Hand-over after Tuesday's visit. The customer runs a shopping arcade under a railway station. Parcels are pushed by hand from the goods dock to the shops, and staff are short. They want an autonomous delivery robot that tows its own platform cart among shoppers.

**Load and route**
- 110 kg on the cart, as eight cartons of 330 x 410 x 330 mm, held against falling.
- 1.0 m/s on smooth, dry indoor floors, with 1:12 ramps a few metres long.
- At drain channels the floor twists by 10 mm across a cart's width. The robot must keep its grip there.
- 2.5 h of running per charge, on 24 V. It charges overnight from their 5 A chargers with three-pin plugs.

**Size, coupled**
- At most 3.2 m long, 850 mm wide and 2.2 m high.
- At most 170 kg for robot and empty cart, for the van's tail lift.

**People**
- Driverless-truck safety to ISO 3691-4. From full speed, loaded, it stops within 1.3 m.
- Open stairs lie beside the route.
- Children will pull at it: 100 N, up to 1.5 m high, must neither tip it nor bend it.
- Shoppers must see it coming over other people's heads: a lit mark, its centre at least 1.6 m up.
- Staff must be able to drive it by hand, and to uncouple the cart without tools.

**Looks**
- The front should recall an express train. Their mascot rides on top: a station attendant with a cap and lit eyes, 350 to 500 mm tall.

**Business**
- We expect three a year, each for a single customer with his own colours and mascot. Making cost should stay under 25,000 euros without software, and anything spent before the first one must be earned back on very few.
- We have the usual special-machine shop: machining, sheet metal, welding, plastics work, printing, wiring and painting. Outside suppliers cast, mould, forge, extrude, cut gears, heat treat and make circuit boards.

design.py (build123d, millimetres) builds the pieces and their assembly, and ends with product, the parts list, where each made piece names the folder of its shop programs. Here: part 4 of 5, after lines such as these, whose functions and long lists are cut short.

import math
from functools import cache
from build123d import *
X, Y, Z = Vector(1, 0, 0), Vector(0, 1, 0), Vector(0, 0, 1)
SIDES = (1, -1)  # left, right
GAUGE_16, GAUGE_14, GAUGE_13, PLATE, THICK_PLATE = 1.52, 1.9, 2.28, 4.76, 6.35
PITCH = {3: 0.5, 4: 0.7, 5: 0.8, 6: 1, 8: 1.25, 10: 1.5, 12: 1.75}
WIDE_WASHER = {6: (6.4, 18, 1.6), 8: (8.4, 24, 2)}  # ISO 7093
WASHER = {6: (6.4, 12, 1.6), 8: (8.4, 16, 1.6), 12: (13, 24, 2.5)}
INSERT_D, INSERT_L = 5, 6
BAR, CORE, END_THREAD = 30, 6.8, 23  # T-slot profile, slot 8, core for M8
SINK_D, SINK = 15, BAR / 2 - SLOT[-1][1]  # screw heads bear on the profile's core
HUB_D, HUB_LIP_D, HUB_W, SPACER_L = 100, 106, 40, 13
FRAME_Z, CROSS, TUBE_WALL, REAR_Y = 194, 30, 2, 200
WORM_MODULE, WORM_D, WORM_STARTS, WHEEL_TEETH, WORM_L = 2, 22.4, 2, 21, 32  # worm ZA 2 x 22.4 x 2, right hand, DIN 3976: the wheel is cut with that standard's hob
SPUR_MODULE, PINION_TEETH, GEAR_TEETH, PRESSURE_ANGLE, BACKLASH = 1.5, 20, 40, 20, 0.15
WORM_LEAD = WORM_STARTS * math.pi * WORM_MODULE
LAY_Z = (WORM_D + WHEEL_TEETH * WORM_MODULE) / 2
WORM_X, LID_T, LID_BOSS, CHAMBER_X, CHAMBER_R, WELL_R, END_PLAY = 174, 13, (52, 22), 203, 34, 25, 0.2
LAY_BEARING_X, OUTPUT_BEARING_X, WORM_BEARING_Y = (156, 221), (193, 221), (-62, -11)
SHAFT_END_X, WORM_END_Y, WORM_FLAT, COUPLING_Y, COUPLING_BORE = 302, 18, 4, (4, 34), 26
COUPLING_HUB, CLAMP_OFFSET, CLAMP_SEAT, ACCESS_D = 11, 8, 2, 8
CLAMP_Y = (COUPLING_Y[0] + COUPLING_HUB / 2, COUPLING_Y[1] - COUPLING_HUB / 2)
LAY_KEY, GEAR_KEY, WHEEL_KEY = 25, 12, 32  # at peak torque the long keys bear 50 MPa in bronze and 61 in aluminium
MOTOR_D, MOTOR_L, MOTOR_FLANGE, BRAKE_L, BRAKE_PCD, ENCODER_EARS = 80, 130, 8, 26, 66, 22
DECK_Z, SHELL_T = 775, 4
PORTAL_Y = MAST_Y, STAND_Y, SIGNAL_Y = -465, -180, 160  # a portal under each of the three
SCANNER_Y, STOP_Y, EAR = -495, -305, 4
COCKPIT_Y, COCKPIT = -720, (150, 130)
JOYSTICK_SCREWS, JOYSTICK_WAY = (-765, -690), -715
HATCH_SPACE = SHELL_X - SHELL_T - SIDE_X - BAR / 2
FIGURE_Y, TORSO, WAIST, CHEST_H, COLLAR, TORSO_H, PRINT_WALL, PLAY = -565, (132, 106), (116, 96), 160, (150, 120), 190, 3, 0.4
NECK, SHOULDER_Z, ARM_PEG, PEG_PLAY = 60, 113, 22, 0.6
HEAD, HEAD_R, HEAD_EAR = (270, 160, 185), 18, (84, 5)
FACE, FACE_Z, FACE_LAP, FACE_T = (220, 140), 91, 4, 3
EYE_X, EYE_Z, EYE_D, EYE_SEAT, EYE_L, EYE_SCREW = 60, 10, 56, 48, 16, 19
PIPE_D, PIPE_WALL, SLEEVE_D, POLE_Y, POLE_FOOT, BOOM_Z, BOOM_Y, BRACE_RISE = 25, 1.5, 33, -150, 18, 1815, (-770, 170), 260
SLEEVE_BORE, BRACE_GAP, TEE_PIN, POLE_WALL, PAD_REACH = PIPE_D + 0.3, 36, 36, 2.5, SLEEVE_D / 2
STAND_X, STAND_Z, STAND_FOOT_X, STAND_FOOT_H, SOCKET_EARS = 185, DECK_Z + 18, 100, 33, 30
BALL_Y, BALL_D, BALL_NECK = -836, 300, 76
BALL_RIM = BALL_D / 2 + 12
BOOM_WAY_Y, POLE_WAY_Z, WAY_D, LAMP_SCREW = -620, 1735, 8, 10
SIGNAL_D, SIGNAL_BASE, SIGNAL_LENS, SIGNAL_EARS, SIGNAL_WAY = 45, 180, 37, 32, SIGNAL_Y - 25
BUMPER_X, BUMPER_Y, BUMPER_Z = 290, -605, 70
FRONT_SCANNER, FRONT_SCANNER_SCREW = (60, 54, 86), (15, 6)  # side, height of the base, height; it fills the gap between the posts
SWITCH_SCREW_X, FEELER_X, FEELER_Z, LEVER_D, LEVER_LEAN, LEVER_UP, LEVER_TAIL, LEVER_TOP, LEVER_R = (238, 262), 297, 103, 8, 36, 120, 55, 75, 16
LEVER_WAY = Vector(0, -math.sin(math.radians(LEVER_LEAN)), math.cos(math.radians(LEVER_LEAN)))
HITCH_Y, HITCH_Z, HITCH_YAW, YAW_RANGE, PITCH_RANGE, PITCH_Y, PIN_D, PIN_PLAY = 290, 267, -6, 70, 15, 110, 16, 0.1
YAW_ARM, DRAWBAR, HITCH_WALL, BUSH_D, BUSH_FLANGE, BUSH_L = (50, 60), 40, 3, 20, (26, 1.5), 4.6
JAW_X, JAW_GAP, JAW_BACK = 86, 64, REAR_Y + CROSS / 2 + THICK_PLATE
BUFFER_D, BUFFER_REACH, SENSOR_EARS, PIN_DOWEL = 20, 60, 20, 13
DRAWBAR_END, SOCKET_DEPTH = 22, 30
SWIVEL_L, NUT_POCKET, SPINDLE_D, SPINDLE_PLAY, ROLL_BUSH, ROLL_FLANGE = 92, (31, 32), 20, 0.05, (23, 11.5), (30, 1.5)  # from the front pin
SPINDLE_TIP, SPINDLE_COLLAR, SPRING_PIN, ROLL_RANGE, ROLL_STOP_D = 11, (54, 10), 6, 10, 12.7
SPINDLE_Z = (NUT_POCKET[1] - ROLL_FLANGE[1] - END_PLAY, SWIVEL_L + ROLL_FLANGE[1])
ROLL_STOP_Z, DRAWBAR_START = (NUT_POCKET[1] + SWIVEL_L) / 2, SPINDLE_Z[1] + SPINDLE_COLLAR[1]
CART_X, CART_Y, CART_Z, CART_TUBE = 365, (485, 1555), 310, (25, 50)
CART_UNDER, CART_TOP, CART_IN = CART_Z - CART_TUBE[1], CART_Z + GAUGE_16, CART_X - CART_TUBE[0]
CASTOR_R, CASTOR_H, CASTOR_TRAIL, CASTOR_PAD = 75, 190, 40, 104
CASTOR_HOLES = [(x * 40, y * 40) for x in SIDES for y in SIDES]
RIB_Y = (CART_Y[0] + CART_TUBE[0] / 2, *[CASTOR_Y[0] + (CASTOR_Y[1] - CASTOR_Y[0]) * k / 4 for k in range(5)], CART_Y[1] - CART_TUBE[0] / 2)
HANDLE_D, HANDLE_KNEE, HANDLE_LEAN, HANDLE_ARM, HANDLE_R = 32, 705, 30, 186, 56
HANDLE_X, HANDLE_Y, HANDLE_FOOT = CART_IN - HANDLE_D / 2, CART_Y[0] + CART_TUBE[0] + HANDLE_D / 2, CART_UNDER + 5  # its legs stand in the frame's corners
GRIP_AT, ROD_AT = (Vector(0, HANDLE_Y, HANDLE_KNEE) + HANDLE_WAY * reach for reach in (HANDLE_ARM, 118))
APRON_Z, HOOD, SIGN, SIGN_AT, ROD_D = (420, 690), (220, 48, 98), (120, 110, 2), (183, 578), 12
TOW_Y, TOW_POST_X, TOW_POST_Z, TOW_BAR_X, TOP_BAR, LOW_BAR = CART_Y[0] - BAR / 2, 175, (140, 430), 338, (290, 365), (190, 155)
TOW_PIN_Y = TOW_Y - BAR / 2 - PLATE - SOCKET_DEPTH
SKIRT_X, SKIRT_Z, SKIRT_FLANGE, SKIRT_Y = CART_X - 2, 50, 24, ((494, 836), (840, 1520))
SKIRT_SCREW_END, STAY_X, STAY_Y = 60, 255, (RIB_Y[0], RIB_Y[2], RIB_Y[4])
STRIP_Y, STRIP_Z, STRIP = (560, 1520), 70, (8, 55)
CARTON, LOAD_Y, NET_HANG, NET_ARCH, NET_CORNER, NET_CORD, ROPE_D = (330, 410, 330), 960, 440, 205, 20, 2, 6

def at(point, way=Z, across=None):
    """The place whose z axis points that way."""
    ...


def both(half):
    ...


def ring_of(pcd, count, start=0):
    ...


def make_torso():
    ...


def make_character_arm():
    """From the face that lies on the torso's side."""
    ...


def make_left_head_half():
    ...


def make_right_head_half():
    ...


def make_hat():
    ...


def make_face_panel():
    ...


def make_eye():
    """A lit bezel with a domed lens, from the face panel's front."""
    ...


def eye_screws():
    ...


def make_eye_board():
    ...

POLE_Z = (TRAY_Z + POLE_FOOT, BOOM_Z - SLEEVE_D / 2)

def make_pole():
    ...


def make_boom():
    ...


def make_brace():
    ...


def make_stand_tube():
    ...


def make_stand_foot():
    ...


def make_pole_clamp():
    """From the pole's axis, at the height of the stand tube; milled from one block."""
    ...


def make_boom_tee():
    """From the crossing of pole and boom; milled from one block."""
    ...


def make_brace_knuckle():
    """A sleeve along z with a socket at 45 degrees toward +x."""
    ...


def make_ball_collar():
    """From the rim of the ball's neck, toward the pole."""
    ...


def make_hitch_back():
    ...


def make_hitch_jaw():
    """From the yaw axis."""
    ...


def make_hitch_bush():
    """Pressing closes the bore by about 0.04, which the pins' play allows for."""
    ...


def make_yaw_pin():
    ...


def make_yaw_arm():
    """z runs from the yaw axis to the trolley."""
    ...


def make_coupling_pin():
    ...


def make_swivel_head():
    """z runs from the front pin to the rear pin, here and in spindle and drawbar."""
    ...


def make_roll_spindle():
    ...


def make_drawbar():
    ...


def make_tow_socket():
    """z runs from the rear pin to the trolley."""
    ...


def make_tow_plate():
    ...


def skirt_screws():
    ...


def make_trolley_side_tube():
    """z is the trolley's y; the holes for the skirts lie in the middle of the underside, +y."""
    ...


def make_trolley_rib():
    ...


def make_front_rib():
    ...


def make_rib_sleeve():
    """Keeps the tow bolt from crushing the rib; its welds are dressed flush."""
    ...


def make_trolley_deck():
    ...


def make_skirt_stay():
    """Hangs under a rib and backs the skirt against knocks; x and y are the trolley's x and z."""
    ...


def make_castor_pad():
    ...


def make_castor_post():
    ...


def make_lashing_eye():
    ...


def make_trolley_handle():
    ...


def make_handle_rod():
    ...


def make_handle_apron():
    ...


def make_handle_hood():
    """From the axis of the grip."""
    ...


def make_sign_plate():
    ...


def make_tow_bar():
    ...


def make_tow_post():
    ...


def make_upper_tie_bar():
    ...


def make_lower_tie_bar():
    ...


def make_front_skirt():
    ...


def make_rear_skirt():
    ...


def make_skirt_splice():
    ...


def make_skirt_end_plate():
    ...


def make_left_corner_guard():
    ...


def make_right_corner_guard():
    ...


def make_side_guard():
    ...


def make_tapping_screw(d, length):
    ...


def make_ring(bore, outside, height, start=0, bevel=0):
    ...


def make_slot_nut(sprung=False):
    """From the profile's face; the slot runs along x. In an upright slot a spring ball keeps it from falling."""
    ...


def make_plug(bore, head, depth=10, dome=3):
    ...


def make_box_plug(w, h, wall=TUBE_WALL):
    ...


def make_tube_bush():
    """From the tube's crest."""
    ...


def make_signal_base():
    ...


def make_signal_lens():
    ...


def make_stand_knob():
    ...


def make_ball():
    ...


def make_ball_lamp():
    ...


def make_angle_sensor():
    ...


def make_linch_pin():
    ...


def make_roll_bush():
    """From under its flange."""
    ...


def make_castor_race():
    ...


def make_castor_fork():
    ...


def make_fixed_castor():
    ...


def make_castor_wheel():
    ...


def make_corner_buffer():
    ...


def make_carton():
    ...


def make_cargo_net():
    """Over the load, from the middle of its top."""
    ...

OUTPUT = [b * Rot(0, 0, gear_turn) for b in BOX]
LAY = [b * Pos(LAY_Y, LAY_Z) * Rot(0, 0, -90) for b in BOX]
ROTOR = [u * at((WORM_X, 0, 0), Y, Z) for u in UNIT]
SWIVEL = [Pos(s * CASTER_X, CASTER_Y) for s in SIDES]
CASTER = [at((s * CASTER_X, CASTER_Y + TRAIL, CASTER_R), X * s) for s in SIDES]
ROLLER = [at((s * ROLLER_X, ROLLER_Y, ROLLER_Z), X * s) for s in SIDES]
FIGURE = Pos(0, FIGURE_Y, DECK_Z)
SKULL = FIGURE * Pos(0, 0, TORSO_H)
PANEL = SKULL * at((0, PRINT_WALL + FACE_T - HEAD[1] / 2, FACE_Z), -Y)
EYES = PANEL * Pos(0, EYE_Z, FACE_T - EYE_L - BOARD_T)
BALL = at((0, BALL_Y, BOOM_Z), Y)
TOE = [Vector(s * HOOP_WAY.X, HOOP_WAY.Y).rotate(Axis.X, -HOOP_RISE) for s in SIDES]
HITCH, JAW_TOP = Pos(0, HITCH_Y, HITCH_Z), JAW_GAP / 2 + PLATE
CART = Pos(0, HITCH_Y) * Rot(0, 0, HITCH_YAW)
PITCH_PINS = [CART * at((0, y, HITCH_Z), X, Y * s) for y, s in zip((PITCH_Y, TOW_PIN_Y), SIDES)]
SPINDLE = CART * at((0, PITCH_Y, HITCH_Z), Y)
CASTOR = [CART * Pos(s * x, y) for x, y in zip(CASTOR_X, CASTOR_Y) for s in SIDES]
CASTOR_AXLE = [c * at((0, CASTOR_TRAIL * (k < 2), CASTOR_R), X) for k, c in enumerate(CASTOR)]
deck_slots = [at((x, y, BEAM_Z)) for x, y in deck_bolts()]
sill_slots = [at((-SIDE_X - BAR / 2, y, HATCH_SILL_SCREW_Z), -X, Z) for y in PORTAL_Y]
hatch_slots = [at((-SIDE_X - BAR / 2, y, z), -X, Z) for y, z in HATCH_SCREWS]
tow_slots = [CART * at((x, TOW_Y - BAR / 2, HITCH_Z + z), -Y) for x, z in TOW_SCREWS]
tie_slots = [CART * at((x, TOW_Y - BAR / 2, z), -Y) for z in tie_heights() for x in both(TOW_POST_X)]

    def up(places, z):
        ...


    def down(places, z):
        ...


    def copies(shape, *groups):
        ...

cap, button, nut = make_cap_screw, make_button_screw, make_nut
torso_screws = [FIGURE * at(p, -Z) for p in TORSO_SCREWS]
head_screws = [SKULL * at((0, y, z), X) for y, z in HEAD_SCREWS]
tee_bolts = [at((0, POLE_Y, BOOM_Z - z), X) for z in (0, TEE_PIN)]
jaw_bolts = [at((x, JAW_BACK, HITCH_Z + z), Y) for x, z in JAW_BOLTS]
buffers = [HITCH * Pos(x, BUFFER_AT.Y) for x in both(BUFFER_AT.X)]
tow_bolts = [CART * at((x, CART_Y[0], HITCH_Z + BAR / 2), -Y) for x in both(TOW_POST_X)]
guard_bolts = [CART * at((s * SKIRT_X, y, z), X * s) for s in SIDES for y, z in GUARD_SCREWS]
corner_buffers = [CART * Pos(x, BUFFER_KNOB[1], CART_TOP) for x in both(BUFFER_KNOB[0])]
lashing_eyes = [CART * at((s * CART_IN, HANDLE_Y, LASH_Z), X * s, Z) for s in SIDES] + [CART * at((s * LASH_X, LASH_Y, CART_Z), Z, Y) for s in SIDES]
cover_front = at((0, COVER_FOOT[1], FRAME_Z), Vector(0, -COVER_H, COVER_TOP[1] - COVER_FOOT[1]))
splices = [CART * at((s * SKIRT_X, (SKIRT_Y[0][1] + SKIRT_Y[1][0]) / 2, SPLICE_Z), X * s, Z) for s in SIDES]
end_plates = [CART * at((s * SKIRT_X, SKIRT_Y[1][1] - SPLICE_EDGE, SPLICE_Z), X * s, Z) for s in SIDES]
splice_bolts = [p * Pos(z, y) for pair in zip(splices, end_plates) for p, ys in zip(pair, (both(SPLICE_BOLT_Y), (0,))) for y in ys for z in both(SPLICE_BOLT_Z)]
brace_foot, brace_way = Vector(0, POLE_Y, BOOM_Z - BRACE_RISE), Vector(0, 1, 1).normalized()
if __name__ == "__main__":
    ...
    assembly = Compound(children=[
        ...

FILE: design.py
        *copies(make_ring(*WIDE_WASHER[6]), up(hatch_slots + sill_slots, HATCH_SPACE + SHELL_T)),  # Hatch washer
        *copies(button(6, 20), up(hatch_slots + sill_slots, HATCH_SPACE + SHELL_T + WIDE_WASHER[6][2])),  # Hatch screw
        # character
        FIGURE * make_torso(),  # Torso-1
        *copies(make_character_arm(), [FIGURE * at((s * TORSO[0] / 2, 0, SHOULDER_Z), Z * s, X * s) for s in SIDES]),  # Character arm
        *copies(make_ring(4, INSERT_D, INSERT_L, -INSERT_L), torso_screws, head_screws),  # Insert
        *copies(button(4, 16), up(torso_screws, 2 * SHELL_T)),  # Torso screw
        SKULL * make_left_head_half(),  # Left head half-1
        SKULL * make_right_head_half(),  # Right head half-1
        *copies(cap(4, 20), up(head_screws, 12)),  # Head screw
        SKULL * Pos(0, 0, HEAD[2]) * make_hat(),  # Hat-1
        PANEL * make_face_panel(),  # Face panel-1
        *copies(make_eye(), [PANEL * Pos(x, EYE_Z, FACE_T) for x in both(EYE_X)]),  # Eye
        EYES * make_eye_board(),  # Eye board-1
        *copies(make_tapping_screw(2.9, 9.5), [EYES * at(p, -Z) for p in eye_screws()]),  # Eye screw
        # signal tower, pole and ball
        Pos(0, SIGNAL_Y, DECK_Z) * make_signal_base(),  # Signal tower-1
        Pos(0, SIGNAL_Y, DECK_Z + SIGNAL_BASE) * make_signal_lens(),  # Green lamp-1
        Pos(0, SIGNAL_Y, DECK_Z + SIGNAL_BASE + SIGNAL_LENS) * make_signal_lens(),  # Amber lamp-1
        Pos(0, SIGNAL_Y, DECK_Z + SIGNAL_BASE + 2 * SIGNAL_LENS) * make_signal_lens(),  # Red lamp-1
        *copies(button(6, 16), up(deck_slots[6:], SHELL_T + EAR)),  # Signal tower screw
        at((0, STAND_Y, STAND_Z), X) * make_stand_tube(),  # Stand tube-1
        *copies(make_stand_foot(), up(deck_slots[4:6], SHELL_T)),  # Stand foot
        *copies(button(6, 45), up(deck_slots[4:6], SHELL_T + STAND_FOOT_H + WIDE_WASHER[6][2])),  # Stand bolt
        *copies(make_stand_knob(), [at((s * STAND_X, STAND_Y, STAND_Z), X * s) for s in SIDES]),  # Stand knob
        Pos(0, POLE_Y, STAND_Z) * make_pole_clamp(),  # Pole clamp-1
        at((0, STAND_Y - PAD_REACH, STAND_Z), -Y) * cap(5, 70),  # Pole clamp bolt-1
        Pos(0, POLE_Y, POLE_Z[0]) * make_pole(),  # Pole-1
        Pos(0, POLE_Y, BOOM_Z) * make_boom_tee(),  # Boom tee-1
        *copies(cap(5, 40), up(tee_bolts, PAD_REACH)),  # Tee bolt
        *copies(nut(5), down(tee_bolts, -PAD_REACH), [at((0, POLE_Y + PAD_REACH, STAND_Z), Y)]),  # Pole nut
        at((0, BOOM_Y[0], BOOM_Z), Y) * make_boom(),  # Boom-1
        at((0, BOOM_Y[1], BOOM_Z), Y) * make_plug(PIPE_D - 2 * PIPE_WALL, PIPE_D),  # Boom plug-1
        *copies(make_brace_knuckle(), [at(brace_foot, Z, Y), at((0, POLE_Y + BRACE_RISE, BOOM_Z), -Y, -Z)]),  # Brace knuckle
        at(brace_foot + brace_way * BRACE_GAP, brace_way) * make_brace(),  # Brace-1
        BALL * Pos(0, 0, BALL_RIM) * make_ball_collar(),  # Ball collar-1
        BALL * make_ball(),  # Ball-1
        at((0, BOOM_Y[0], BOOM_Z), -Y) * make_ball_lamp(),  # Ball lamp-1
        at((0, BOOM_Y[0] + LAMP_SCREW, BOOM_Z - PIPE_D / 2), -Z) * make_tapping_screw(2.9, 9.5),  # Lamp screw-1
        *copies(make_tube_bush(), [at((0, BOOM_WAY_Y, BOOM_Z - PIPE_D / 2), -Z), at((0, POLE_Y - PIPE_D / 2, POLE_WAY_Z), -Y)]),  # Cable bush
        *copies(make_tapping_screw(2.9, 9.5), [BALL * at((s * (BALL_NECK / 2 + 3.3), 0, BALL_RIM - 7), X * s) for s in SIDES]),  # Ball screw
        # hitch
        at((0, JAW_BACK + PLATE, HITCH_Z), -Y) * make_hitch_back(),  # Hitch back-1
        *copies(make_hitch_jaw(), [HITCH * Pos(0, 0, z) for z in (JAW_GAP / 2, -JAW_TOP)]),  # Hitch jaw
        *copies(button(8, 25), up(jaw_bolts, PLATE)),  # Hitch bolt
        *copies(nut(8), down(jaw_bolts, -THICK_PLATE), down(buffers, -JAW_TOP)),  # Hitch nut
        *copies(make_ring(8, BUFFER_D, JAW_GAP, -JAW_GAP / 2), buffers),  # Yaw buffer
        *copies(cap(8, 90), up(buffers, JAW_TOP)),  # Buffer bolt
        *copies(make_hitch_bush(), [HITCH * at(Z * s * JAW_GAP / 2, Z * -s) for s in SIDES], [p * at(Z * s * DRAWBAR / 2, Z * s) for p in PITCH_PINS for s in SIDES]),  # Hitch bush
        CART * at((0, 0, HITCH_Z), Y) * make_yaw_arm(),  # Yaw arm-1
        CART * Pos(0, 0, HITCH_Z) * make_yaw_pin(),  # Yaw pin-1
        CART * at((-YAW_ARM[0] / 2, 0, HITCH_Z), X) * make_ring(3.6, SPRING_PIN + 0.06, YAW_ARM[0], bevel=0.5),  # Yaw spring pin-1
        HITCH * Pos(0, 0, JAW_TOP) * make_ring(0, 6, 3),  # Yaw magnet-1
        HITCH * Pos(0, 0, JAW_TOP) * make_angle_sensor(),  # Hitch angle sensor-1
        *copies(cap(4, 8), [HITCH * Pos(x, 0, JAW_TOP + EAR) for x in both(SENSOR_EARS)]),  # Angle sensor screw
        *copies(make_coupling_pin(), PITCH_PINS),  # Coupling pin
        *copies(make_ring(0, 4, 12), [p * Pos(-PIN_DOWEL, 0, YAW_ARM[0] / 2 - 2.5) for p in PITCH_PINS]),  # Coupling pin dowel
        *copies(make_linch_pin(), [CART * Pos(-YAW_ARM[0] / 2 - 3, y, HITCH_Z) for y in (PITCH_Y, TOW_PIN_Y)]),  # Linch pin
        SPINDLE * make_swivel_head(),  # Swivel head-1
        *copies(make_roll_bush(), down([SPINDLE], NUT_POCKET[1]), up([SPINDLE], SWIVEL_L)),  # Roll bush
        SPINDLE * make_roll_spindle(),  # Roll spindle-1
        SPINDLE * at((0, 0, SPINDLE_Z[0]), -Z) * make_ring(*WASHER[12]),  # Spindle washer-1
        SPINDLE * at((0, 0, SPINDLE_Z[0] - WASHER[12][2]), -Z) * nut(12),  # Spindle nut-1
        SPINDLE * at((-DRAWBAR / 2, 0, ROLL_STOP_Z), X) * make_ring(3.6, SPRING_PIN + 0.06, DRAWBAR, bevel=0.5),  # Roll stop pin-1
        SPINDLE * make_drawbar(),  # Drawbar-1
        CART * at((0, TOW_PIN_Y + DRAWBAR_END, HITCH_Z), Y) * make_box_plug(DRAWBAR, DRAWBAR, HITCH_WALL),  # Drawbar plug-1
        CART * at((0, TOW_Y - BAR / 2, HITCH_Z), -Y) * make_tow_plate(),  # Tow plate-1
        CART * at((0, TOW_PIN_Y, HITCH_Z), Y) * make_tow_socket(),  # Tow socket-1
        *copies(make_slot_nut(), tow_slots, tie_slots),  # Tow slot nut
        *copies(button(6, 12), up(tow_slots, PLATE)),  # Tow plate screw
        # trolley
        *copies(make_trolley_side_tube(), [CART * at((s * (CART_IN + CART_X) / 2, CART_Y[0], (CART_UNDER + CART_Z) / 2), Y) for s in SIDES]),  # Trolley side tube
        *copies(make_box_plug(*CART_TUBE), [CART * at((s * (CART_IN + CART_X) / 2, y, (CART_UNDER + CART_Z) / 2), Y * -end) for s in SIDES for y, end in zip(CART_Y, SIDES)]),  # Trolley tube plug
        CART * at((0, RIB_Y[0], (CART_UNDER + CART_Z) / 2), X) * make_front_rib(),  # Front rib-1
        *copies(make_rib_sleeve(), down(tow_bolts, 0)),  # Rib sleeve
        *copies(make_trolley_rib(), [CART * at((0, y, (CART_UNDER + CART_Z) / 2), X) for y in RIB_Y[1:]]),  # Trolley rib
        CART * Pos(0, 0, CART_Z) * make_trolley_deck(),  # Trolley deck-1
        *copies(make_castor_post(), up(CASTOR, CASTOR_H + THICK_PLATE)),  # Castor post
        *copies(make_castor_pad(), up(CASTOR, CASTOR_H)),  # Castor pad
        *copies(make_lashing_eye(), lashing_eyes),  # Lashing eye
        *copies(make_skirt_stay(), [CART * at((0, y + s * GAUGE_14 / 2, 0), Y * -s, X * s) for y in STAY_Y for s in SIDES]),  # Skirt stay
        CART * Pos(0, HANDLE_Y, CART_TOP) * make_trolley_handle(),  # Trolley handle-1
        *copies(make_plug(HANDLE_D - 2 * TUBE_WALL, HANDLE_D - 1), [CART * at((x, HANDLE_Y, HANDLE_FOOT), -Z) for x in both(HANDLE_X)]),  # Handle plug
        CART * at(ROD_AT, X) * make_handle_rod(),  # Handle rod-1
        CART * at((0, HANDLE_Y - HANDLE_D / 2, APRON_Z[0]), -Y) * make_handle_apron(),  # Handle apron-1
        CART * Pos(GRIP_AT) * make_handle_hood(),  # Handle hood-1
        CART * at((SIGN_AT[0], HANDLE_Y - HANDLE_D / 2 - GAUGE_16, SIGN_AT[1]), -Y) * make_sign_plate(),  # Sign plate-1
        *copies(make_castor_race(), CASTOR[:2]),  # Swivel castor race
        *copies(make_castor_fork(), CASTOR[:2]),  # Swivel castor fork
        *copies(make_castor_wheel(), CASTOR_AXLE[:2]),  # Swivel castor wheel
        *copies(make_fixed_castor(), CASTOR[2:]),  # Fixed castor fork
        *copies(make_castor_wheel(), CASTOR_AXLE[2:]),  # Fixed castor wheel
        *copies(cap(6, 10), [c * at((*p, CASTOR_H - EAR), -Z) for c in CASTOR for p in CASTOR_HOLES]),  # Castor screw
        CART * at((-TOW_BAR_X, TOW_Y, HITCH_Z), X) * make_tow_bar(),  # Tow bar-1
        *copies(make_tow_post(), [CART * Pos(x, TOW_Y - BAR, TOW_POST_Z[0]) for x in both(TOW_POST_X)]),  # Tow post
        CART * at((-TOP_BAR[0], TOW_Y, TOP_BAR[1]), X) * make_upper_tie_bar(),  # Upper tie bar-1
        CART * at((-LOW_BAR[0], TOW_Y, LOW_BAR[1]), X) * make_lower_tie_bar(),  # Lower tie bar-1
        *copies(make_ring(*WASHER[6]), up(tie_slots, BAR - SINK)),  # Tie washer
        *copies(button(6, 30), up(tie_slots, BAR - SINK + WASHER[6][2])),  # Tie screw
        *copies(cap(8, 90), up(tow_bolts, 2 * BAR - SINK)),  # Tow bolt
        *copies(nut(8), down(tow_bolts, -CART_TUBE[0])),  # Tow nut
        *copies(make_front_skirt(), [CART * at((s * SKIRT_X, sum(SKIRT_Y[0]) / 2, CART_UNDER), Z, X * s) for s in SIDES]),  # Front skirt
        *copies(make_rear_skirt(), [CART * at((s * SKIRT_X, sum(SKIRT_Y[1]) / 2, CART_UNDER), Z, X * s) for s in SIDES]),  # Rear skirt
        *copies(make_tapping_screw(4.2, 13), [CART * at((s * (CART_IN + CART_X) / 2, y, CART_UNDER - GAUGE_16), -Z) for s in SIDES for y in skirt_screws()]),  # Skirt screw
        CART * make_left_corner_guard(),  # Left corner guard-1
        CART * make_right_corner_guard(),  # Right corner guard-1
        *copies(make_skirt_splice(), splices),  # Skirt splice
        *copies(make_skirt_end_plate(), end_plates),  # Skirt end plate
        *copies(button(5, 10), up(guard_bolts + splice_bolts, GAUGE_16)),  # Guard bolt
        *copies(nut(5), down(guard_bolts + splice_bolts, -GAUGE_16)),  # Guard nut
        *copies(make_side_guard(), [CART * at((s * (SKIRT_X + STRIP[0] / 2), STRIP_Y[0], STRIP_Z), Y) for s in SIDES]),  # Side guard
        *copies(make_corner_buffer(), corner_buffers),  # Corner buffer
        *copies(nut(8), down(corner_buffers, -GAUGE_16)),  # Corner buffer nut
        *copies(make_carton(), [CART * Pos(x * CARTON[0] / 2, LOAD_Y + y * CARTON[1] / 2, CART_TOP + z * CARTON[2]) for z in (0, 1) for x in SIDES for y in SIDES]),  # Carton
        CART * Pos(0, LOAD_Y, CART_TOP + 2 * CARTON[2]) * make_cargo_net(),  # Cargo net-1
    ])

    # ---- The product

    def made(folder, material, finish, **more):
        return {"folder": folder, "material": material, "finish": finish, **more}

    def bought(name, finish=None, grams=None, material=None, **more):
        return {"bought": name, **{k: v for k, v in (("finish", finish), ("grams", grams), ("material", material)) if v}, **more}

    def thread(d, start, end, male=False, pitch=None):
        return {"male": male, "d": d, "pitch": pitch or PITCH[d], "from": list(start), "to": list(end)}

    STEEL, ALU, SHEET_ALU, EXTRUSION = "mild steel S235", "aluminium 6061-T6", "aluminium 5052-H32", "aluminium 6063-T6"
    BLACK, WHITE, BLUE, YELLOW, IVORY = "#1c1d21 paint", "#f4f5f7 paint", "#3f639f paint", "#e0cf45 paint", "#f3f1e8 paint"
    MADE = [
        (STEEL, BLACK, "Battery cradle, Cradle wall, Front cross tube, Rear cross tube, Axle tube, Left hanger, Right hanger, Head tube, Side rail, Seat tower, Tower bung, "
                       "Battery bulkhead, Battery stop, Cross tube sleeve, Bumper bracket, Hitch plate, Anti-tip leg, Fork crown, Fork leg, Hitch back, Hitch jaw, Yaw arm, Swivel head, Drawbar, Tow plate, Tow socket"),
        ("alloy steel 42CrMo4", BLACK, "Caster stem"),
        ("structural steel S355", BLACK, "Roll spindle"),
        ("structural steel S355", IVORY, "Pole"),
        (STEEL, BLUE, "Trolley side tube, Front rib, Rib sleeve, Trolley rib, Trolley deck, Castor post, Castor pad, Lashing eye, Skirt stay, Trolley handle, Handle rod, Handle apron, Handle hood"),
        (STEEL, YELLOW, "Left corner guard, Right corner guard"),
        ("case-hardening steel 16MnCr5", "steel", "Worm, Pinion shaft"),
        ("alloy steel 42CrMo4", "steel", "Output shaft, Output gear"),
        ("stainless steel 303", "stainless steel", "Lay spacer, Gear spacer, Stem spacer, Axle spacer, Yaw pin, Coupling pin"),
        ("phosphor bronze", "bronze", "Hitch bush"),
        (ALU, BLACK, "Gear housing, Gear cover, Pole clamp, Boom tee"),
        (ALU, "aluminium", "Wheel rim, Caster hub, Mast plate, Mast stay"),
        (ALU, "#6b6d72 paint", "Worm cap"),
        (EXTRUSION, "aluminium", "Frame rail, Frame member, Portal post, Portal beam, Mast post, Bumper carrier, Bumper post, Bumper arm, Bumper beam, "
                                 "Tow bar, Tow post, Upper tie bar, Lower tie bar"),
        (EXTRUSION, IVORY, "Boom, Brace, Stand tube"),
        (SHEET_ALU, "aluminium", "Electronics tray, Front skirt, Rear skirt, Skirt splice, Skirt end plate"),
        (SHEET_ALU, WHITE, "Bumper plate"),
        ("stainless steel 304", "stainless steel", "Feeler lever, Frame sleeve"),
        ("acetal (POM)", "#2a2a2e plastic", "Anti-tip roller"),
        ("ABS", WHITE, "Shell wall, Shell deck, Tail panel, Service hatch, Seat back"),
        ("ABS", "#f2eeee plastic", "Sign plate"),
        ("ABS", "#24252b plastic", "Battery cover, Console plate, Hatch sill"),
        ("ABS", "#b4b2ba plastic", "Nose pad, Name plate"),
        ("PVC", "#dcd958 plastic", "Side guard"),
        ("acrylic", "#5c6672 plastic", "Face panel"),
        ("resin", "#333c48 clear", "Eye"),
        ("PA12", WHITE, "Torso, Character arm, Left head half, Right head half, Hat"),
        ("PA12", "#8e1c38 paint", "Fender"),
        ("ASA", "#26272b plastic", "Pole socket"),
        ("ASA", "#f3f1e8 plastic", "Stand foot, Brace knuckle, Ball collar"),
        ("FR4", "green plastic", "Interface board"),
        ("FR4", "black plastic", "Eye board"),
    ]
    STANDARD = {
        "ISO4762 M3x8": "Encoder screw, Board screw, Coupling screw", "ISO4762 M4x8": "Cradle screw, Inertial unit screw, Angle sensor screw", "ISO4762 M4x10": "Tray screw",
        "ISO4762 M4x20": "Head screw", "ISO4762 M4x35": "Brake screw", "ISO4762 M5x16": "Motor screw", "ISO4762 M5x40": "Tee bolt", "ISO4762 M5x70": "Pole clamp bolt",
        "ISO4762 M6x10": "Castor screw", "ISO4762 M6x16": "Lidar screw", "ISO4762 M8x16": "Gearbox bolt", "ISO4762 M8x75": "Caster axle",
        "ISO4762 M8x90": "Buffer bolt, Tow bolt", "ISO4762 M4x12": "Front scanner screw",
        "ISO7380 M4x10": "Joystick screw, Tail screw", "ISO7380 M4x16": "Torso screw", "ISO7380 M5x8": "Cover screw", "ISO7380 M5x10": "Guard bolt", "ISO7380 M5x16": "Worm cap screw",
        "ISO7380 M5x20": "Gear cover screw", "ISO7380 M5x40": "Fender bolt", "ISO7380 M6x10": "Bumper plate screw, Bracket top screw",
        "ISO7380 M6x12": "Bumper sensor screw, Rail screw, Bracket side screw, Portal bracket screw, Deck screw, Tow plate screw",
        "ISO7380 M6x14": "Mast stay screw", "ISO7380 M6x16": "Signal tower screw", "ISO7380 M6x20": "Hatch screw", "ISO7380 M6x30": "Bumper post screw, Tie screw",
        "ISO7380 M6x40": "Carrier bolt", "ISO7380 M6x45": "Stand bolt", "ISO7380 M8x25": "Hitch bolt, Mast top screw", "ISO7380 M8x30": "Roller axle",
        "ISO7380 M8x40": "Bumper screw, Frame screw, Portal screw, Mast foot screw", "ISO7380 M8x55": "Bumper arm screw", "ISO7380 M8x80": "Post bolt, Tower bolt",
        "TAPPING 2.9x9.5": "Eye screw, Ball screw, Lamp screw", "TAPPING 4.2x13": "Skirt screw",
        "ISO7040 M5": "Fender nut, Pole nut, Guard nut", "ISO7040 M8": "Axle nut, Hitch nut, Tow nut, Corner buffer nut",
        "ISO7040 M10": "Stem nut", "ISO7040 M12": "Wheel nut, Spindle nut", "ISO4035 M12": "Breaker nut, Marker nut",
        "ISO7089 M6": "Carrier washer, Tie washer", "ISO7089 M8": "Roller washer", "ISO7089 M12": "Wheel washer, Spindle washer", "ISO2338 5x16": "Gear cover dowel",
        "ISO2338 4x12": "Coupling pin dowel", "ISO4026 M4x6": "Lever set screw",
        "CLINCH M4": "Cradle nut, Tray nut", "CLINCH M5": "Cover nut", "STANDOFF M3x12": "Board standoff", "INSERT M4x6": "Insert", "MAGNET 6x3": "Yaw magnet",
        **{f"BEARING {number}": f"{name} bearing inner, {name} bearing outer"
           for name, number in (("Worm", 6200), ("Lay", 6000), ("Inboard", 6003), ("Outboard", 6004), ("Stem", 6001), ("Hub", 608))},
    }
    MOTOR, BRAKE, ENCODER = "brushed DC motor 24 V 200 W 3100 rpm 0.62 N m, with suppression capacitors", "spring-applied brake 24 V 6.7 W 2 N m", "magnetic encoder 1024 counts, with two independent outputs"
    SWITCH, STOPPER, TOWER = "rotary limit switch with spring return, two NC contacts", "emergency stop button 22 mm in a box, two NC contacts", "LED signal tower 24 V 3 W, three tiers"
    LIDAR, SWIVEL_CASTOR, FIXED_CASTOR = "16-beam spinning lidar 12 V 8 W", "swivel castor 150 mm, 150 kg", "fixed castor 150 mm with parking brake, 150 kg"
    DARK, GREY, RUBBER = "#222327 plastic", "#8d9096 plastic", "black rubber"
    BOUGHT = {
        "Motor case": bought(MOTOR, BLACK, 1650, "steel", threads=[thread(4, (*p, MOTOR_L), (*p, MOTOR_L - 10)) for p in ring_of(BRAKE_PCD, 3)]),
        "Motor armature": bought(MOTOR, "copper", 1050, "steel"),
        "Brake body": bought(BRAKE, "zinc steel", 560, "steel", threads=[thread(3, (x, 0, BRAKE_L), (x, 0, BRAKE_L - 8)) for x in both(ENCODER_EARS)]),
        "Brake disc": bought(BRAKE, "blackened steel", 50, "steel"),
        "Encoder body": bought(ENCODER, DARK, 25, "ABS"),
        "Encoder ring": bought(ENCODER, "blackened steel", 10, "steel"),
        "Jaw coupling": bought("jaw coupling 24 x 30 with rubber spider, clamp hubs, 5 N m", "aluminium", 30, "aluminium",
                               threads=[thread(3, *[(-CLAMP_OFFSET, u, y - COUPLING_Y[0]) for u in (0.5, 8)]) for y in CLAMP_Y]),
        "Worm wheel": bought(f"throated worm wheel, module {WORM_MODULE}, {WHEEL_TEETH} teeth, for the DIN 3976 worm ZA {WORM_MODULE} x {WORM_D} x {WORM_STARTS}, right hand, lead {WORM_LEAD:.3f}, "
                             f"{PRESSURE_ANGLE} deg, centres {LAY_Z:.1f}, bore 14 with keyway", "bronze", material="phosphor bronze"),
        "Support washer": bought("hardened support washer DIN 988 17 x 24 x 1.5", "blackened steel", material="spring steel"),
        "Shaft seal": bought("radial shaft seal 20 x 30 x 5", RUBBER, 4, "rubber NBR"),
        **{name: bought(f"parallel key DIN 6885 5 x 5 x {length}", "steel", material="steel C45") for name, length in (("Worm wheel key", LAY_KEY), ("Gear key", GEAR_KEY), ("Wheel key", WHEEL_KEY))},
        "Drive tyre": bought("solid polyurethane tyre 228 x 60", "#303237 rubber", 800, "rubber"),
        "Caster tyre": bought("solid polyurethane tyre 150 x 44", "#303237 rubber", 280, "rubber"),
        **{name: bought(f"ribbed tube plug {size}", DARK, material="TPE") for name, size in (
            ("Head tube cap", "38"), ("Rail plug", "30"), ("Cross tube plug", "30 x 30"), ("Trolley tube plug", "25 x 50"), ("Drawbar plug", "40 x 40"), ("Handle plug", "32"))},
        "Boom plug": bought("ribbed tube plug 25", "white plastic", material="TPE"),
        **{name: bought("large washer ISO 7093 M6", "white paint", material="steel") for name in ("Deck washer", "Hatch washer")},
        "Post washer": bought("large washer ISO 7093 M8", "zinc steel", material="steel"),
        "Hatch spacer": bought("spacer 6.6 x 18 x 6", "white plastic", material="ABS"),
        "Yaw spring pin": bought("slotted spring pin ISO 8752 6 x 50", "blackened steel", material="spring steel"),
        "Roll stop pin": bought("slotted spring pin ISO 8752 6 x 40", "blackened steel", material="spring steel"),
        "Roll bush": bought("flanged self-lubricating bush 20 x 23 x 11.5", "bronze", material="phosphor bronze"),
        "Battery": bought("sealed lead-acid battery U1 12 V 34 Ah", "#3a3c40 plastic", 11000, "ABS"),
        "Plus boot": bought("battery terminal boot, red", "#b8202a rubber", 8, "rubber EPDM"),
        "Minus boot": bought("battery terminal boot, black", RUBBER, 8, "rubber EPDM"),
        "Battery strap": bought("hook-and-loop strap 25 mm", "black fabric", 20, "fabric", flexible=True),
        "Motor driver": bought("two-channel motor driver 24 V 2 x 50 A with encoder inputs, a ramp-stop input and a torque-off input", "#39407a paint", 450, "aluminium"),
        "Contactor": bought("contactor 24 V 80 A with coil suppressor and mirror contact", DARK, 250, "PBT-GF30"),
        "Base fuse block": bought("blade fuse block 24 V with negative bar, 20 A", DARK, 45, "PA6"),
        "Charge fuse": bought("blade fuse holder 24 V with cover, 7.5 A", DARK, 20, "PA6"),
        "Main breaker": bought("circuit breaker and main switch 60 A", DARK, 110, "PBT-GF30", threads=[thread(12, (0, 0, 0), (0, 0, 11), True)]),
        "Charge socket": bought("three-pin charging socket 22 mm", DARK, 20, "PA6-GF30", threads=[thread(22, (0, 0, 0), (0, 0, -14), True, 1)]),
        "Charge socket nut": bought("ring nut M22 x 1", DARK, 4, "PA6-GF30", threads=[thread(22, (0, 0, -GAUGE_14), (0, 0, -GAUGE_14 - 5), pitch=1)]),
        **{f"{place} slot nut": bought(name, "zinc steel", 9, "steel", threads=[thread(6, (0, 0, -0.4), (0, 0, -8))])
           for name, places in (("T-slot nut M6, slot 8", ("Carrier", "Bumper", "Rail", "Beam", "Tow")), ("T-slot nut M6 with spring ball, slot 8", ("Portal", "Mast"))) for place in places},
        "Feeler hoop": bought("polyamide tube 10 x 1", "black plastic", material="PA12", flexible=True),
        "Bumper strip": bought("rubber bumper profile 30 x 14", RUBBER, 180, "rubber EPDM"),
        "Feeler switch": bought(SWITCH, "#7d838a paint", 220, "zinc"),
        "Feeler switch arm": bought(SWITCH, "zinc steel", 40, "steel", threads=[thread(4, (0, 0, LEVER_D / 2 + 5), (0, 0, LEVER_D / 2))]),
        "Ledge sensor": bought("laser distance switch 24 V 1 W, 3 m, with two outputs", DARK, 25, "ABS"),
        "Front scanner": bought("laser area scanner 24 V 5 W, 3 m protective field, 16 field sets with select inputs, two safety outputs and Ethernet", DARK, 330, "PC",
                                threads=[thread(4, (x, 0, 0), (x, -9, 0)) for x in both(FRONT_SCANNER_SCREW[0])]),
        "Reset button": bought("push button 22 mm, one NO contact", "#2c5fb0 plastic", 35, "PA6", threads=[thread(22, (0, 0, 0), (0, 0, -14), True, 1)]),
        "Override key switch": bought("key switch 22 mm with spring return, two NO contacts", DARK, 60, "PA6", threads=[thread(22, (0, 0, 0), (0, 0, -14), True, 1)]),
        "Console switch nut": bought("ring nut M22 x 1", DARK, 4, "PA6-GF30", threads=[thread(22, (0, 0, 0), (0, 0, 5), pitch=1)]),
        "Side range sensor": bought("ultrasonic range sensor 5 V, wide beam", "#eeeeee plastic", 80, "ABS"),
        "Emergency stop box": bought(STOPPER, "#e9e7dc plastic", 110, "PC"),
        "Emergency stop button": bought(STOPPER, "#d8283c plastic", 20, "PC"),
        "Loom grommet": bought("cable grommet 40 mm", RUBBER, 5, "rubber EPDM"),
        "Outlet grommet": bought("cable grommet 40 mm for thin sheet", RUBBER, 5, "rubber EPDM"),
        "Cable bush": bought("cable bush 8 mm", "white rubber", 1, "rubber EPDM"),
        "Side grommet": bought("cable grommet 24 mm", RUBBER, 3, "rubber EPDM"),
        "Cradle grommet": bought("cable grommet 24 mm for thin sheet", RUBBER, 3, "rubber EPDM"),
        "Computer": bought("fanless computer 19 V 60 W", "#3b3d42 paint", 1600, "aluminium"),
        "Router": bought("Ethernet router 12 V 6 W with a powered port", "#2c4a78 plastic", 250, "ABS"),
        "Mounting rail": bought("top-hat rail EN 60715 35 x 7.5", "zinc steel", 112, "steel"),
        "Fuse box": bought("fuse box, six ways, 24 V, clips on the rail", DARK, 180, "PA6"),
        "Safety relay": bought("configurable safety relay 24 V, 20 inputs, 4 outputs with off-delay, clips on the rail", "#e8c820 plastic", 240, "PC"),
        "Speed monitor": bought("safe speed and direction monitor 24 V 4 W for two encoders, 8 inputs, 10 outputs, Ethernet, clips on the rail", "#e8c820 plastic", 230, "PC"),
        "Computer converter": bought("DC converter 24 V to 19 V 120 W, clips on the rail", GREY, 480, "PC"),
        "Sensor converter": bought("DC converter 24 V to 12 V 60 W, clips on the rail", GREY, 260, "PC"),

        "Amplifier": bought("audio amplifier 12 V 10 W, clips on the rail", GREY, 120, "PC"),
        "Corner bracket": bought("corner bracket 28 x 28 for T-slot profile", "#44464c paint", 16, "aluminium A380"),
        "Lidar": bought(LIDAR, "aluminium", 790, "aluminium", threads=[thread(6, (0, 0, 0), (0, 0, 12))]),
        "Lidar window": bought(LIDAR, "#555a66 plastic", 40, "PC"),
        "Inertial unit": bought("inertial unit, USB", DARK, 40, "aluminium"),
        "Joystick": bought("power chair joystick module", "#303036 plastic", 380, "ABS", threads=[thread(4, (0, y - COCKPIT_Y, 0), (0, y - COCKPIT_Y, 9)) for y in JOYSTICK_SCREWS]),
        "Marker lamp": bought("LED marker lamp 24 V 0.5 W", "#a8705c plastic", 15, "PC", threads=[thread(12, (0, 0, 0), (0, 0, -14), True)]),
        "Speaker": bought("speaker 8 ohm 5 W", "#55565a plastic", 60, "ABS"),
        "Signal tower": bought(TOWER, "#eeeeee plastic", 200, "ABS"),
        **{f"{name} lamp": bought(TOWER, f"{colour} plastic", 35, "PC") for name, colour in (("Green", "#58c888"), ("Amber", "#ff9a28"), ("Red", "#b8323c"))},
        "Stand knob": bought("ball-end tube plug 25 mm", DARK, 22, "TPE"),
        "Ball": bought("translucent ball 300 mm with neck", "#b2d6ff plastic", 430, "HDPE"),
        "Ball lamp": bought("blue LED lamp 24 V 6 W", "white plastic", 70, "PC"),
        "Yaw buffer": bought("rubber buffer sleeve 20 x 64 on a steel core", RUBBER, 35, "rubber NR"),
        "Hitch angle sensor": bought("absolute magnetic angle sensor 5 V", DARK, 25, "PBT-GF30"),
        "Linch pin": bought("linch pin 4 mm with spring clip", "zinc steel", material="steel"),
        "Swivel castor race": bought(SWIVEL_CASTOR, "zinc steel", 500, "steel"),
        "Swivel castor fork": bought(SWIVEL_CASTOR, "zinc steel", 550, "steel"),
        "Swivel castor wheel": bought(SWIVEL_CASTOR, "#303237 plastic", 570, "PA6"),
        "Fixed castor fork": bought(FIXED_CASTOR, "zinc steel", 800, "steel"),
        "Fixed castor wheel": bought(FIXED_CASTOR, "#303237 plastic", 570, "PA6"),
        "Corner buffer": bought("rubber buffer 68 x 62 with M8 stud", "#5b6072 rubber", 230, "rubber NR", threads=[thread(8, (0, 0, 0), (0, 0, -14), True)]),
        "Carton": bought("carton 410 x 330 x 330", "#b39f7c paint", 500, "card", prop=True),
        "Cargo net": bought("cargo net", "#e6e0cc fabric", 500, "fabric", prop=True),
    }
    pieces = {name: made(name.lower().replace(" ", "_").replace("-", "_"), material, finish) for material, finish, names in MADE for name in names.split(", ")}
    pieces |= {name: bought(size) for size, names in STANDARD.items() for name in names.split(", ")} | BOUGHT

    def n(name, *numbers):
        return [f"{name}-{k}" for k in numbers]

    def first(name, count):
        return n(name, *range(1, count + 1))

    def of(k, names, count=1):
        """The copies that belong to side k (1 left, 2 right), count of each name."""
        return [c for name in names.split(", ") for c in n(name, *range((k - 1) * count + 1, k * count + 1))]

    def one(names):
        return of(1, names)

    def join(how, copy, others):
        return [[other, copy, how] for other in others]

    def pairs(how, these, those):
        return [[a, b, how] for a, b in zip(these, those, strict=True)]

    def put(names, way=None, travel=40, **more):
        return {"put": names, **({"from": list(Vector(way).normalized()), "travel": travel} if way is not None else {}), **more}

    def group(name, steps, way, travel):
        return [{"group": name, "steps": steps}, put([f"@{name}"], way, travel)]

    def hinge(name, on, moves, place, axis, **more):
        return {"name": name, "type": "hinge", "on": on, "moves": moves, "at": list(place.position), "axis": list(axis), **more}

    def bearing(name, k):
        return [f"{name} bearing inner-{k}", f"{name} bearing outer-{k}"]

    CART_SIDE, CART_BACK = (v.rotate(Axis.Z, HITCH_YAW) for v in (X, Y))
    HANDS = [(1, 1, "left"), (2, -1, "right")]  # copy number, sign of x, name

    bodies = {
        "tractor": ["Battery cradle-1"],
        "feeler": of(1, "Feeler switch arm, Feeler lever, Lever set screw", 2) + ["Feeler hoop-1"],
        "hitch arm": one("Yaw arm, Yaw pin, Yaw spring pin, Yaw magnet, Coupling pin, Coupling pin dowel, Linch pin"),
        "swivel head": one("Swivel head") + first("Roll bush", 2) + n("Hitch bush", 3, 4),
        "drawbar": one("Drawbar, Drawbar plug, Roll spindle, Spindle washer, Spindle nut, Roll stop pin") + n("Hitch bush", 5, 6),
        "trolley": of(2, "Coupling pin, Coupling pin dowel, Linch pin") + [c for count, names in (
            (1, "Tow socket, Tow plate, Front rib, Trolley deck, Trolley handle, Handle rod, Handle apron, Handle hood, Sign plate, Tow bar, Upper tie bar, Lower tie bar, "
                "Left corner guard, Right corner guard, Cargo net"),
            (2, "Trolley side tube, Handle plug, Rib sleeve, Swivel castor race, Fixed castor fork, Tow post, Tow bolt, Tow nut, Front skirt, Rear skirt, Skirt splice, Skirt end plate, "
                "Side guard, Corner buffer, Corner buffer nut"),
            (4, "Tow plate screw, Trolley tube plug, Castor post, Castor pad, Lashing eye"), (6, "Trolley rib, Tie screw, Tie washer, Skirt stay"), (8, "Skirt screw, Carton"),
            (10, "Tow slot nut"), (16, "Castor screw, Guard bolt, Guard nut"),
        ) for c in of(1, names, count)],
    }
    joints = [
        # the springs and stops inside both switches hold the hoop and end its swing
        hinge("feeler", "tractor", "feeler", Pos(0, BUMPER_Y, FEELER_Z), -X, range=[0, 25], holds_by=["Feeler switch-1", "Feeler switch arm-1"]),
        hinge("hitch yaw", "tractor", "hitch arm", HITCH, Z, range=[-YAW_RANGE - HITCH_YAW, YAW_RANGE - HITCH_YAW]),
        # the floor sets the pitch and roll hinges together, as the trolley stands on its own wheels; each is listed alone
        hinge("hitch pitch", "hitch arm", "swivel head", PITCH_PINS[0], CART_SIDE, range=list(both(PITCH_RANGE)), holds_by="load"),
        hinge("hitch roll", "swivel head", "drawbar", SPINDLE * Pos(0, 0, ROLL_STOP_Z), CART_BACK, range=list(both(ROLL_RANGE)), holds_by="load"),
        hinge("trolley pitch", "drawbar", "trolley", PITCH_PINS[1], CART_SIDE, range=list(both(PITCH_RANGE)), holds_by="load"),
    ]
    couples, drives, wheels = [], [], []

    # The frames are MIG welded. ABS is solvent bonded to ABS; arms, eyes, pole fittings and magnet are bonded with epoxy.
    # Bumper strip, side guards and sign are held by acrylic foam tape, drawn without thickness
    # Screws into metal threads take medium thread lock, kept off ABS and acrylic. The wheel nuts are drawn up to 30 N m.
    # The gearbox bearings are pressed on their shafts by the inner ring; the rear one of the worm is backed through the coupling's bore.
    # The gearboxes are packed with grease, and closed with flange sealant.
    joins = [
        *join("weld", "Battery cradle-1", first("Cradle wall", 2) + first("Side rail", 2) + one("Battery bulkhead, Battery stop, Front cross tube, Axle tube, Left hanger, Right hanger, Bumper bracket")),
        ["Battery stop-1", "Cradle wall-2", "weld"],
        *join("weld", "Axle tube-1", one("Left hanger, Right hanger")),
        *join("weld", "Front cross tube-1", of(1, "Head tube, Cross tube sleeve", 2)),
        *join("weld", "Rear cross tube-1", first("Side rail", 2) + first("Anti-tip leg", 2) + ["Hitch plate-1"]),
        *pairs("weld", first("Tower bung", 4), first("Seat tower", 4)),
        *join("press", "Battery cradle-1", first("Cradle nut", 10) + first("Cover nut", 6)),
        *join("press", "Electronics tray-1", first("Tray nut", 12) + first("Board standoff", 4)),
        *join("snap", "Electronics tray-1", ["Loom grommet-1"] + first("Side grommet", 2)),
        *pairs("snap", first("Cradle grommet", 4), n("Cradle wall", 1, 1, 2, 2)),
        ["Outlet grommet-1", "Battery cradle-1", "snap"],
        *join("snap", "Mounting rail-1", one("Fuse box, Safety relay, Speed monitor, Computer converter, Sensor converter, Amplifier")),
        *join("tie", "Battery cradle-1", first("Battery strap", 2)),  # closed by hook and loop
        *pairs("tie", first("Battery strap", 2), first("Battery", 2)),
        *pairs("press", of(1, "Plus boot, Minus boot", 2), first("Battery", 2) * 2),
        ["Name plate-1", "Battery cover-1", "glue"],
        ["Bumper strip-1", "Bumper beam-1", "glue"],
        *join("press", "Feeler hoop-1", first("Feeler lever", 2)),
        *join("glue", "Shell wall-1", one("Hatch sill, Shell deck, Tail panel, Nose pad")),
        *join("glue", "Shell deck-1", one("Tail panel, Console plate, Seat back, Speaker")),
        *join("glue", "Service hatch-1", first("Hatch spacer", 4)),
        *join("glue", "Torso-1", first("Character arm", 2)),
        *join("press", "Torso-1", first("Insert", 4)),  # knurled inserts, all seven set hot
        *join("press", "Right head half-1", n("Insert", 5, 6, 7)),
        *join("glue", "Face panel-1", first("Eye", 2)),
        *join("press", "Stand tube-1", first("Stand knob", 2)),
        *join("glue", "Brace-1", first("Brace knuckle", 2)),
        ["Brace knuckle-1", "Pole-1", "glue"],
        *join("glue", "Boom-1", ["Brace knuckle-2", "Ball collar-1"]),
        *pairs("press", first("Cable bush", 2), one("Boom, Pole")),
        ["Boom plug-1", "Boom-1", "press"],
        *join("weld", "Hitch back-1", first("Hitch jaw", 2)),
        *pairs("press", first("Hitch bush", 2), first("Hitch jaw", 2)),
        *join("press", "Swivel head-1", n("Hitch bush", 3, 4) + first("Roll bush", 2)),
        *join("press", "Drawbar-1", n("Hitch bush", 5, 6) + one("Drawbar plug")),
        ["Roll spindle-1", "Drawbar-1", "weld"],
        ["Roll stop pin-1", "Roll spindle-1", "press"],
        *join("press", "Trolley handle-1", first("Handle plug", 2)),
        *join("press", "Yaw spring pin-1", one("Yaw pin, Yaw arm")),
        ["Yaw magnet-1", "Yaw pin-1", "glue"],
        *pairs("clamp", first("Linch pin", 2), first("Coupling pin", 2)),
        *pairs("press", first("Coupling pin dowel", 2), first("Coupling pin", 2)),
        ["Tow plate-1", "Tow socket-1", "weld"],
        *join("weld", "Trolley deck-1", first("Trolley side tube", 2) + first("Trolley rib", 6) + one("Front rib, Trolley handle")),
        *join("weld", "Front rib-1", first("Rib sleeve", 2)),
        *pairs("weld", first("Castor post", 4), n("Trolley rib", 1, 1, 5, 5)),
        *pairs("weld", first("Castor pad", 4), first("Castor post", 4)),
        *pairs("weld", first("Lashing eye", 4), n("Trolley handle", 1, 1) + first("Trolley side tube", 2)),
        *pairs("weld", first("Skirt stay", 6), n("Front rib", 1, 1) + n("Trolley rib", 2, 2, 4, 4)),
        *join("weld", "Trolley handle-1", one("Front rib, Handle rod, Handle apron, Handle hood") + first("Trolley side tube", 2)),
        ["Sign plate-1", "Handle apron-1", "glue"],
        *join("rests", "Trolley deck-1", first("Carton", 4)),
        *pairs("rests", n("Carton", 5, 6, 7, 8), first("Carton", 4)),
        *pairs("rests", ["Cargo net-1"] * 4, n("Carton", 5, 6, 7, 8)),
    ]
    drive_steps, caster_steps = [], []
    for k, s, hand in HANDS:
        out, a, b = X * s, 2 * k - 1, 2 * k
        spacers = n("Axle spacer", 3 * k - 2, 3 * k - 1, 3 * k)
        bodies |= {
            f"{hand} wheel": of(k, "Output shaft, Output gear, Gear key, Gear spacer, Inboard bearing inner, Outboard bearing inner, Support washer, Wheel key, Wheel rim, Drive tyre, Wheel washer, Wheel nut"),
            f"{hand} lay shaft": of(k, "Pinion shaft, Worm wheel, Worm wheel key, Lay spacer") + of(k, "Lay bearing inner", 2),
            f"{hand} rotor": of(k, "Worm, Jaw coupling, Motor armature, Brake disc, Encoder ring") + of(k, "Worm bearing inner, Coupling screw", 2),
            f"{hand} caster": of(k, "Fork crown, Caster stem, Stem spacer, Stem nut, Caster axle, Axle nut") + of(k, "Fork leg, Stem bearing inner, Hub bearing inner", 2) + spacers,
            f"{hand} caster wheel": of(k, "Caster hub, Caster tyre") + of(k, "Hub bearing outer", 2),
            f"{hand} roller": of(k, "Anti-tip roller"),
            f"{hand} trolley fork": of(k, "Swivel castor fork"),
            f"{hand} front trolley wheel": of(k, "Swivel castor wheel"),
            f"{hand} rear trolley wheel": of(k, "Fixed castor wheel"),
        }
        joints += [
            hinge(f"{hand} drive", "tractor", f"{hand} wheel", OUTPUT[k - 1] * Pos(0, 0, OUTPUT_BEARING_X[1]), X),
            hinge(f"{hand} lay shaft", "tractor", f"{hand} lay shaft", LAY[k - 1] * Pos(0, 0, CHAMBER_X), X),
            hinge(f"{hand} rotor", "tractor", f"{hand} rotor", ROTOR[k - 1], Y),
            hinge(f"{hand} caster swivel", "tractor", f"{hand} caster", SWIVEL[k - 1] * Pos(0, 0, FRAME_Z), Z),
            hinge(f"{hand} caster wheel", f"{hand} caster", f"{hand} caster wheel", CASTER[k - 1], X),
            hinge(f"{hand} roller", "tractor", f"{hand} roller", ROLLER[k - 1] * Pos(0, 0, SPACER_L / 2), X),
            hinge(f"{hand} trolley swivel", "trolley", f"{hand} trolley fork", CASTOR[k - 1] * Pos(0, 0, CASTOR_H - 20), Z),
            hinge(f"{hand} front trolley wheel", f"{hand} trolley fork", f"{hand} front trolley wheel", CASTOR_AXLE[k - 1], CART_SIDE),
            hinge(f"{hand} rear trolley wheel", "trolley", f"{hand} rear trolley wheel", CASTOR_AXLE[k + 1], CART_SIDE),
        ]
        couples += [
            {"follows": f"{hand} lay shaft", "drive": f"{hand} drive", "ratio": -GEAR_TEETH / PINION_TEETH, "between": of(k, "Pinion shaft, Output gear")},
            {"follows": f"{hand} rotor", "drive": f"{hand} lay shaft", "ratio": -s * WHEEL_TEETH / WORM_STARTS, "between": of(k, "Worm, Worm wheel")},
        ]
        # rated 0.62 N m x 21 x 0.72, peak at the driver's 30 A limit; 3100 rpm / 21 is 6.35 km/h, of which the speed monitor allows 3.6
        drives.append({"joint": f"{hand} drive", "by": of(k, "Motor case, Motor armature"), "rated": 9.4, "peak": 28, "speed": 885, "brake": True})
        wheels += [[f"{hand} drive", f"Drive tyre-{k}"], [f"{hand} caster wheel", f"Caster tyre-{k}"],
                   [f"{hand} front trolley wheel", f"Swivel castor wheel-{k}"], [f"{hand} rear trolley wheel", f"Fixed castor wheel-{k}"]]
        joins += [
            *join("weld", f"Side rail-{k}", of(k, "Head tube") + of(k, "Seat tower", 2)),
            *join("weld", f"Trolley side tube-{k}", first("Trolley rib", 6) + one("Front rib")),
            *join("press", f"Trolley side tube-{k}", of(k, "Trolley tube plug", 2)),
            *join("press", f"Gear housing-{k}", of(k, "Gear cover dowel", 2)),
            *join("press", f"Gear cover-{k}", of(k, "Shaft seal")),
            *join("press", f"Worm-{k}", of(k, "Worm bearing inner", 2)),
            *join("press", f"Pinion shaft-{k}", of(k, "Lay bearing inner", 2)),
            *join("press", f"Output shaft-{k}", of(k, "Inboard bearing inner, Outboard bearing inner, Output gear")),
            *join("clamp", f"Jaw coupling-{k}", of(k, "Worm, Motor armature")),
            *join("press", f"Motor armature-{k}", of(k, "Brake disc, Encoder ring")),  # only the hub is fast on the flat; the disc floats on it
            *pairs("press", of(k, "Drive tyre, Caster tyre, Head tube cap, Rail plug, Cross tube plug"), of(k, "Wheel rim, Caster hub, Head tube, Side rail") + one("Rear cross tube")),
            *join("press", f"Head tube-{k}", of(k, "Stem bearing outer", 2)),
            *join("press", f"Caster hub-{k}", of(k, "Hub bearing outer", 2)),
            *join("weld", f"Fork crown-{k}", of(k, "Caster stem") + of(k, "Fork leg", 2)),
            *join("glue", f"Side guard-{k}", of(k, "Front skirt, Rear skirt")),
        ]
        key_way = OUTPUT[k - 1].x_axis.direction
        drive_steps += [
            *group(f"{hand} drive unit", [
                put(of(k, "Gear housing")), put(bearing("Worm", b), -Y, 70),
                *group(f"{hand} lay shaft", [put(of(k, "Pinion shaft")), put(of(k, "Worm wheel key"), -Z * s, 10), put(of(k, "Worm wheel"), -out, 45), put(of(k, "Lay spacer"), -out, 15),
                                             put(bearing("Lay", a), -out, 15), put(bearing("Lay", b), out, 15)], out, 70),
                {"group": f"{hand} worm", "steps": [put(of(k, "Worm")), put(bearing("Worm", a), -Y, 20)]},
                put([f"@{hand} worm"], -Y, 90, lead=WORM_LEAD, at=list(ROTOR[k - 1].position)), put(of(k, "Worm cap"), -Y, 10), put(of(k, "Worm cap screw", 3), -Y, 20),
                *group(f"{hand} output shaft", [put(of(k, "Output shaft")), put(of(k, "Gear key"), key_way, 10), put(of(k, "Output gear"), -out, 30), put(of(k, "Gear spacer"), -out, 15),
                                                put(bearing("Inboard", k), -out, 15), put(bearing("Outboard", k), out, 90)], out, 35),
                put(of(k, "Gear cover dowel", 2), out, 15),
                *group(f"{hand} gear cover", [put(of(k, "Gear cover")), put(of(k, "Shaft seal"), -out, 25)], out, 90), put(of(k, "Gear cover screw", 4), out, 25),
                *group(f"{hand} motor", [put(of(k, "Motor case, Motor armature")), put(of(k, "Jaw coupling"), -Y, 20), put(n("Coupling screw", b), -out, 20),
                                         put(of(k, "Brake body, Brake disc"), Y), put(of(k, "Brake screw", 3), Y),
                                         put(of(k, "Encoder body, Encoder ring"), Y, 15), put(of(k, "Encoder screw", 2), Y, 12)], Y, 45),
                put(of(k, "Motor screw", 4), Y, 20), put(n("Coupling screw", a), -out, 35),
            ], out, 130),
            put(of(k, "Gearbox bolt", 4), -out, 18),
            put(of(k, "Fender"), out), put(of(k, "Fender bolt", 2), out, 45), put(of(k, "Fender nut", 2), -out, 12), put(of(k, "Support washer"), out, 65), put(of(k, "Wheel key"), key_way, 10),
            *group(f"{hand} wheel", [put(of(k, "Wheel rim")), put(of(k, "Drive tyre"), out, 65)], out, 70),
            put(of(k, "Wheel washer"), out, 25), put(of(k, "Wheel nut"), out, 25),
        ]
        caster_steps += [
            put(bearing("Stem", a), -Z, 15), put(of(k, "Stem spacer"), Z, 60), put(bearing("Stem", b), Z, 30),
            *group(f"{hand} caster", [
                put(of(k, "Fork crown")), put(n("Fork leg", a), X), put(n("Fork leg", b), -X), put(of(k, "Caster stem"), Z, 15),
                *group(f"{hand} caster wheel", [put(of(k, "Caster hub")), put(bearing("Hub", a), -out, 20), put(spacers[1:2], out, 30), put(bearing("Hub", b), out, 20),
                                                put(spacers[:1], -out, 20), put(spacers[2:], out, 20), put(of(k, "Caster tyre"), out, 55)], -Z, 100),
                put(of(k, "Caster axle"), out, 80), put(of(k, "Axle nut"), -out, 15),
            ], -Z, 70),
            put(of(k, "Stem nut"), Z, 25), put(of(k, "Head tube cap"), Z, 12), put(of(k, "Rail plug"), Y, 15), put(of(k, "Cross tube plug"), out, 15),
            *group(f"{hand} roller", [put(of(k, "Roller axle")), put(of(k, "Roller washer"), -out, 35), put(n("Axle spacer", 6 + k), -out, 35), put(of(k, "Anti-tip roller"), -out, 35)], out, 20),
            put(n("Axle nut", 2 + k), -out, 15),
        ]

    def portal(k, slot_nuts, more=(), last=()):
        return group(f"portal {k}", [
            put(n("Portal beam", k)), put(n("Beam slot nut", *slot_nuts), X, 520), *more,
            *[step for j, s, _ in HANDS for step in (put(n("Portal post", 2 * k - 2 + j), X * s), put(n("Portal screw", 2 * k - 2 + j), X * s, 55))], *last], Z, 30)

    def pinned(k):
        return [*group(f"coupling pin {k}", [put(of(k, "Coupling pin")), put(of(k, "Coupling pin dowel"), -CART_SIDE, 60)], CART_SIDE, 70), put(of(k, "Linch pin"), Z, 50)]

    frame_steps = [
        put(one("Battery cradle")), put(first("Cradle wall", 2) + one("Battery bulkhead"), Z, 110), put(one("Battery stop"), Z, 110),
        put(one("Axle tube"), -Z), put(one("Left hanger"), X), put(one("Right hanger"), -X), put(one("Front cross tube"), -Y),
        put(first("Cross tube sleeve", 2), Z), put(one("Bumper bracket"), -Z),
        *[put(of(k, "Head tube"), X * s) for k, s, _ in HANDS], put(first("Side rail", 2), Z), put(one("Rear cross tube"), -Z), put(one("Hitch plate"), Y), put(first("Anti-tip leg", 2), -Z),
        put(first("Seat tower", 4), Z), put(first("Tower bung", 4), Z, 25), put(first("Cradle nut", 10) + first("Cover nut", 6), -Z, 10), put(first("Cradle grommet", 4), -Y, 10),
        put(one("Outlet grommet"), X, 10),
    ]
    bumper_steps = group("bumper carrier", [
        put(one("Bumper carrier")), put(first("Carrier slot nut", 4), X, 290), put(first("Bumper post", 2), -Y), put(n("Carrier washer", 3, 4), -Y, 15), put(first("Bumper post screw", 2), -Y, 45),
    ], -Y, 80) + [put(first("Carrier washer", 2), Z, 10), put(first("Carrier bolt", 2), Z, 45), put(one("Front scanner"), -Y, 70), put(first("Front scanner screw", 2), Y, 15)] + group("bumper", [
        put(one("Bumper beam")), put(first("Bumper slot nut", 6), X, 580), put(first("Bumper arm", 2), Y), put(first("Bumper screw", 2), -Y, 55),
        put(one("Bumper strip"), -Y), put(one("Bumper plate"), Z), put(first("Bumper plate screw", 2), Z, 15),
        *[put(of(k, "Feeler switch, Feeler switch arm"), Z) for k in (1, 2)], put(first("Bumper sensor screw", 4), Z),
        *group("feeler", [put(one("Feeler hoop")), *[put(of(k, "Feeler lever"), -TOE[k - 1], 30) for k in (1, 2)]], LEVER_WAY, 75),
        *[put(of(k, "Lever set screw"), X * s, 10) for k, s, _ in HANDS],
    ], -Y, 60) + [put(first("Bumper arm screw", 2), Y, 60)]
    supply_steps = [
        put(one("Motor driver, Contactor, Base fuse block, Charge fuse"), Z, 120), put(first("Cradle screw", 10), Z, 15),
        put(one("Main breaker"), -X, 32), put(one("Breaker nut"), X, 35), put(one("Charge socket"), -X, 35), put(one("Charge socket nut"), X, 30),
        put(first("Battery", 2), Z, 130), put(first("Battery strap", 2), in_place="tied"), put(of(1, "Plus boot, Minus boot", 2), Z, 25),
        put(one("Battery cover"), Z, 200), put(first("Cover screw", 6), Z, 12), put(one("Name plate"), cover_front.z_axis.direction, 10),
    ]
    hitch_steps = [
        *group("hitch bracket", [put(one("Hitch back")), put(first("Hitch jaw", 2), Y), put(n("Hitch bush", 1), -Z, 12), put(n("Hitch bush", 2), Z, 12)], Y, 30),
        put(first("Hitch bolt", 4), Y, 25), put(first("Hitch nut", 4), -Y, 15),
        put(one("Yaw arm"), CART_BACK, 60), put(one("Yaw pin"), Z, 85), put(one("Yaw spring pin"), CART_SIDE, 55),
        put(first("Yaw buffer", 2), Y, 60), put(first("Buffer bolt", 2), Z, 95), put(n("Hitch nut", 5, 6), -Z, 20),
        put(one("Yaw magnet"), Z, 10), put(one("Hitch angle sensor"), Z, 10), put(first("Angle sensor screw", 2), Z, 12),
    ]
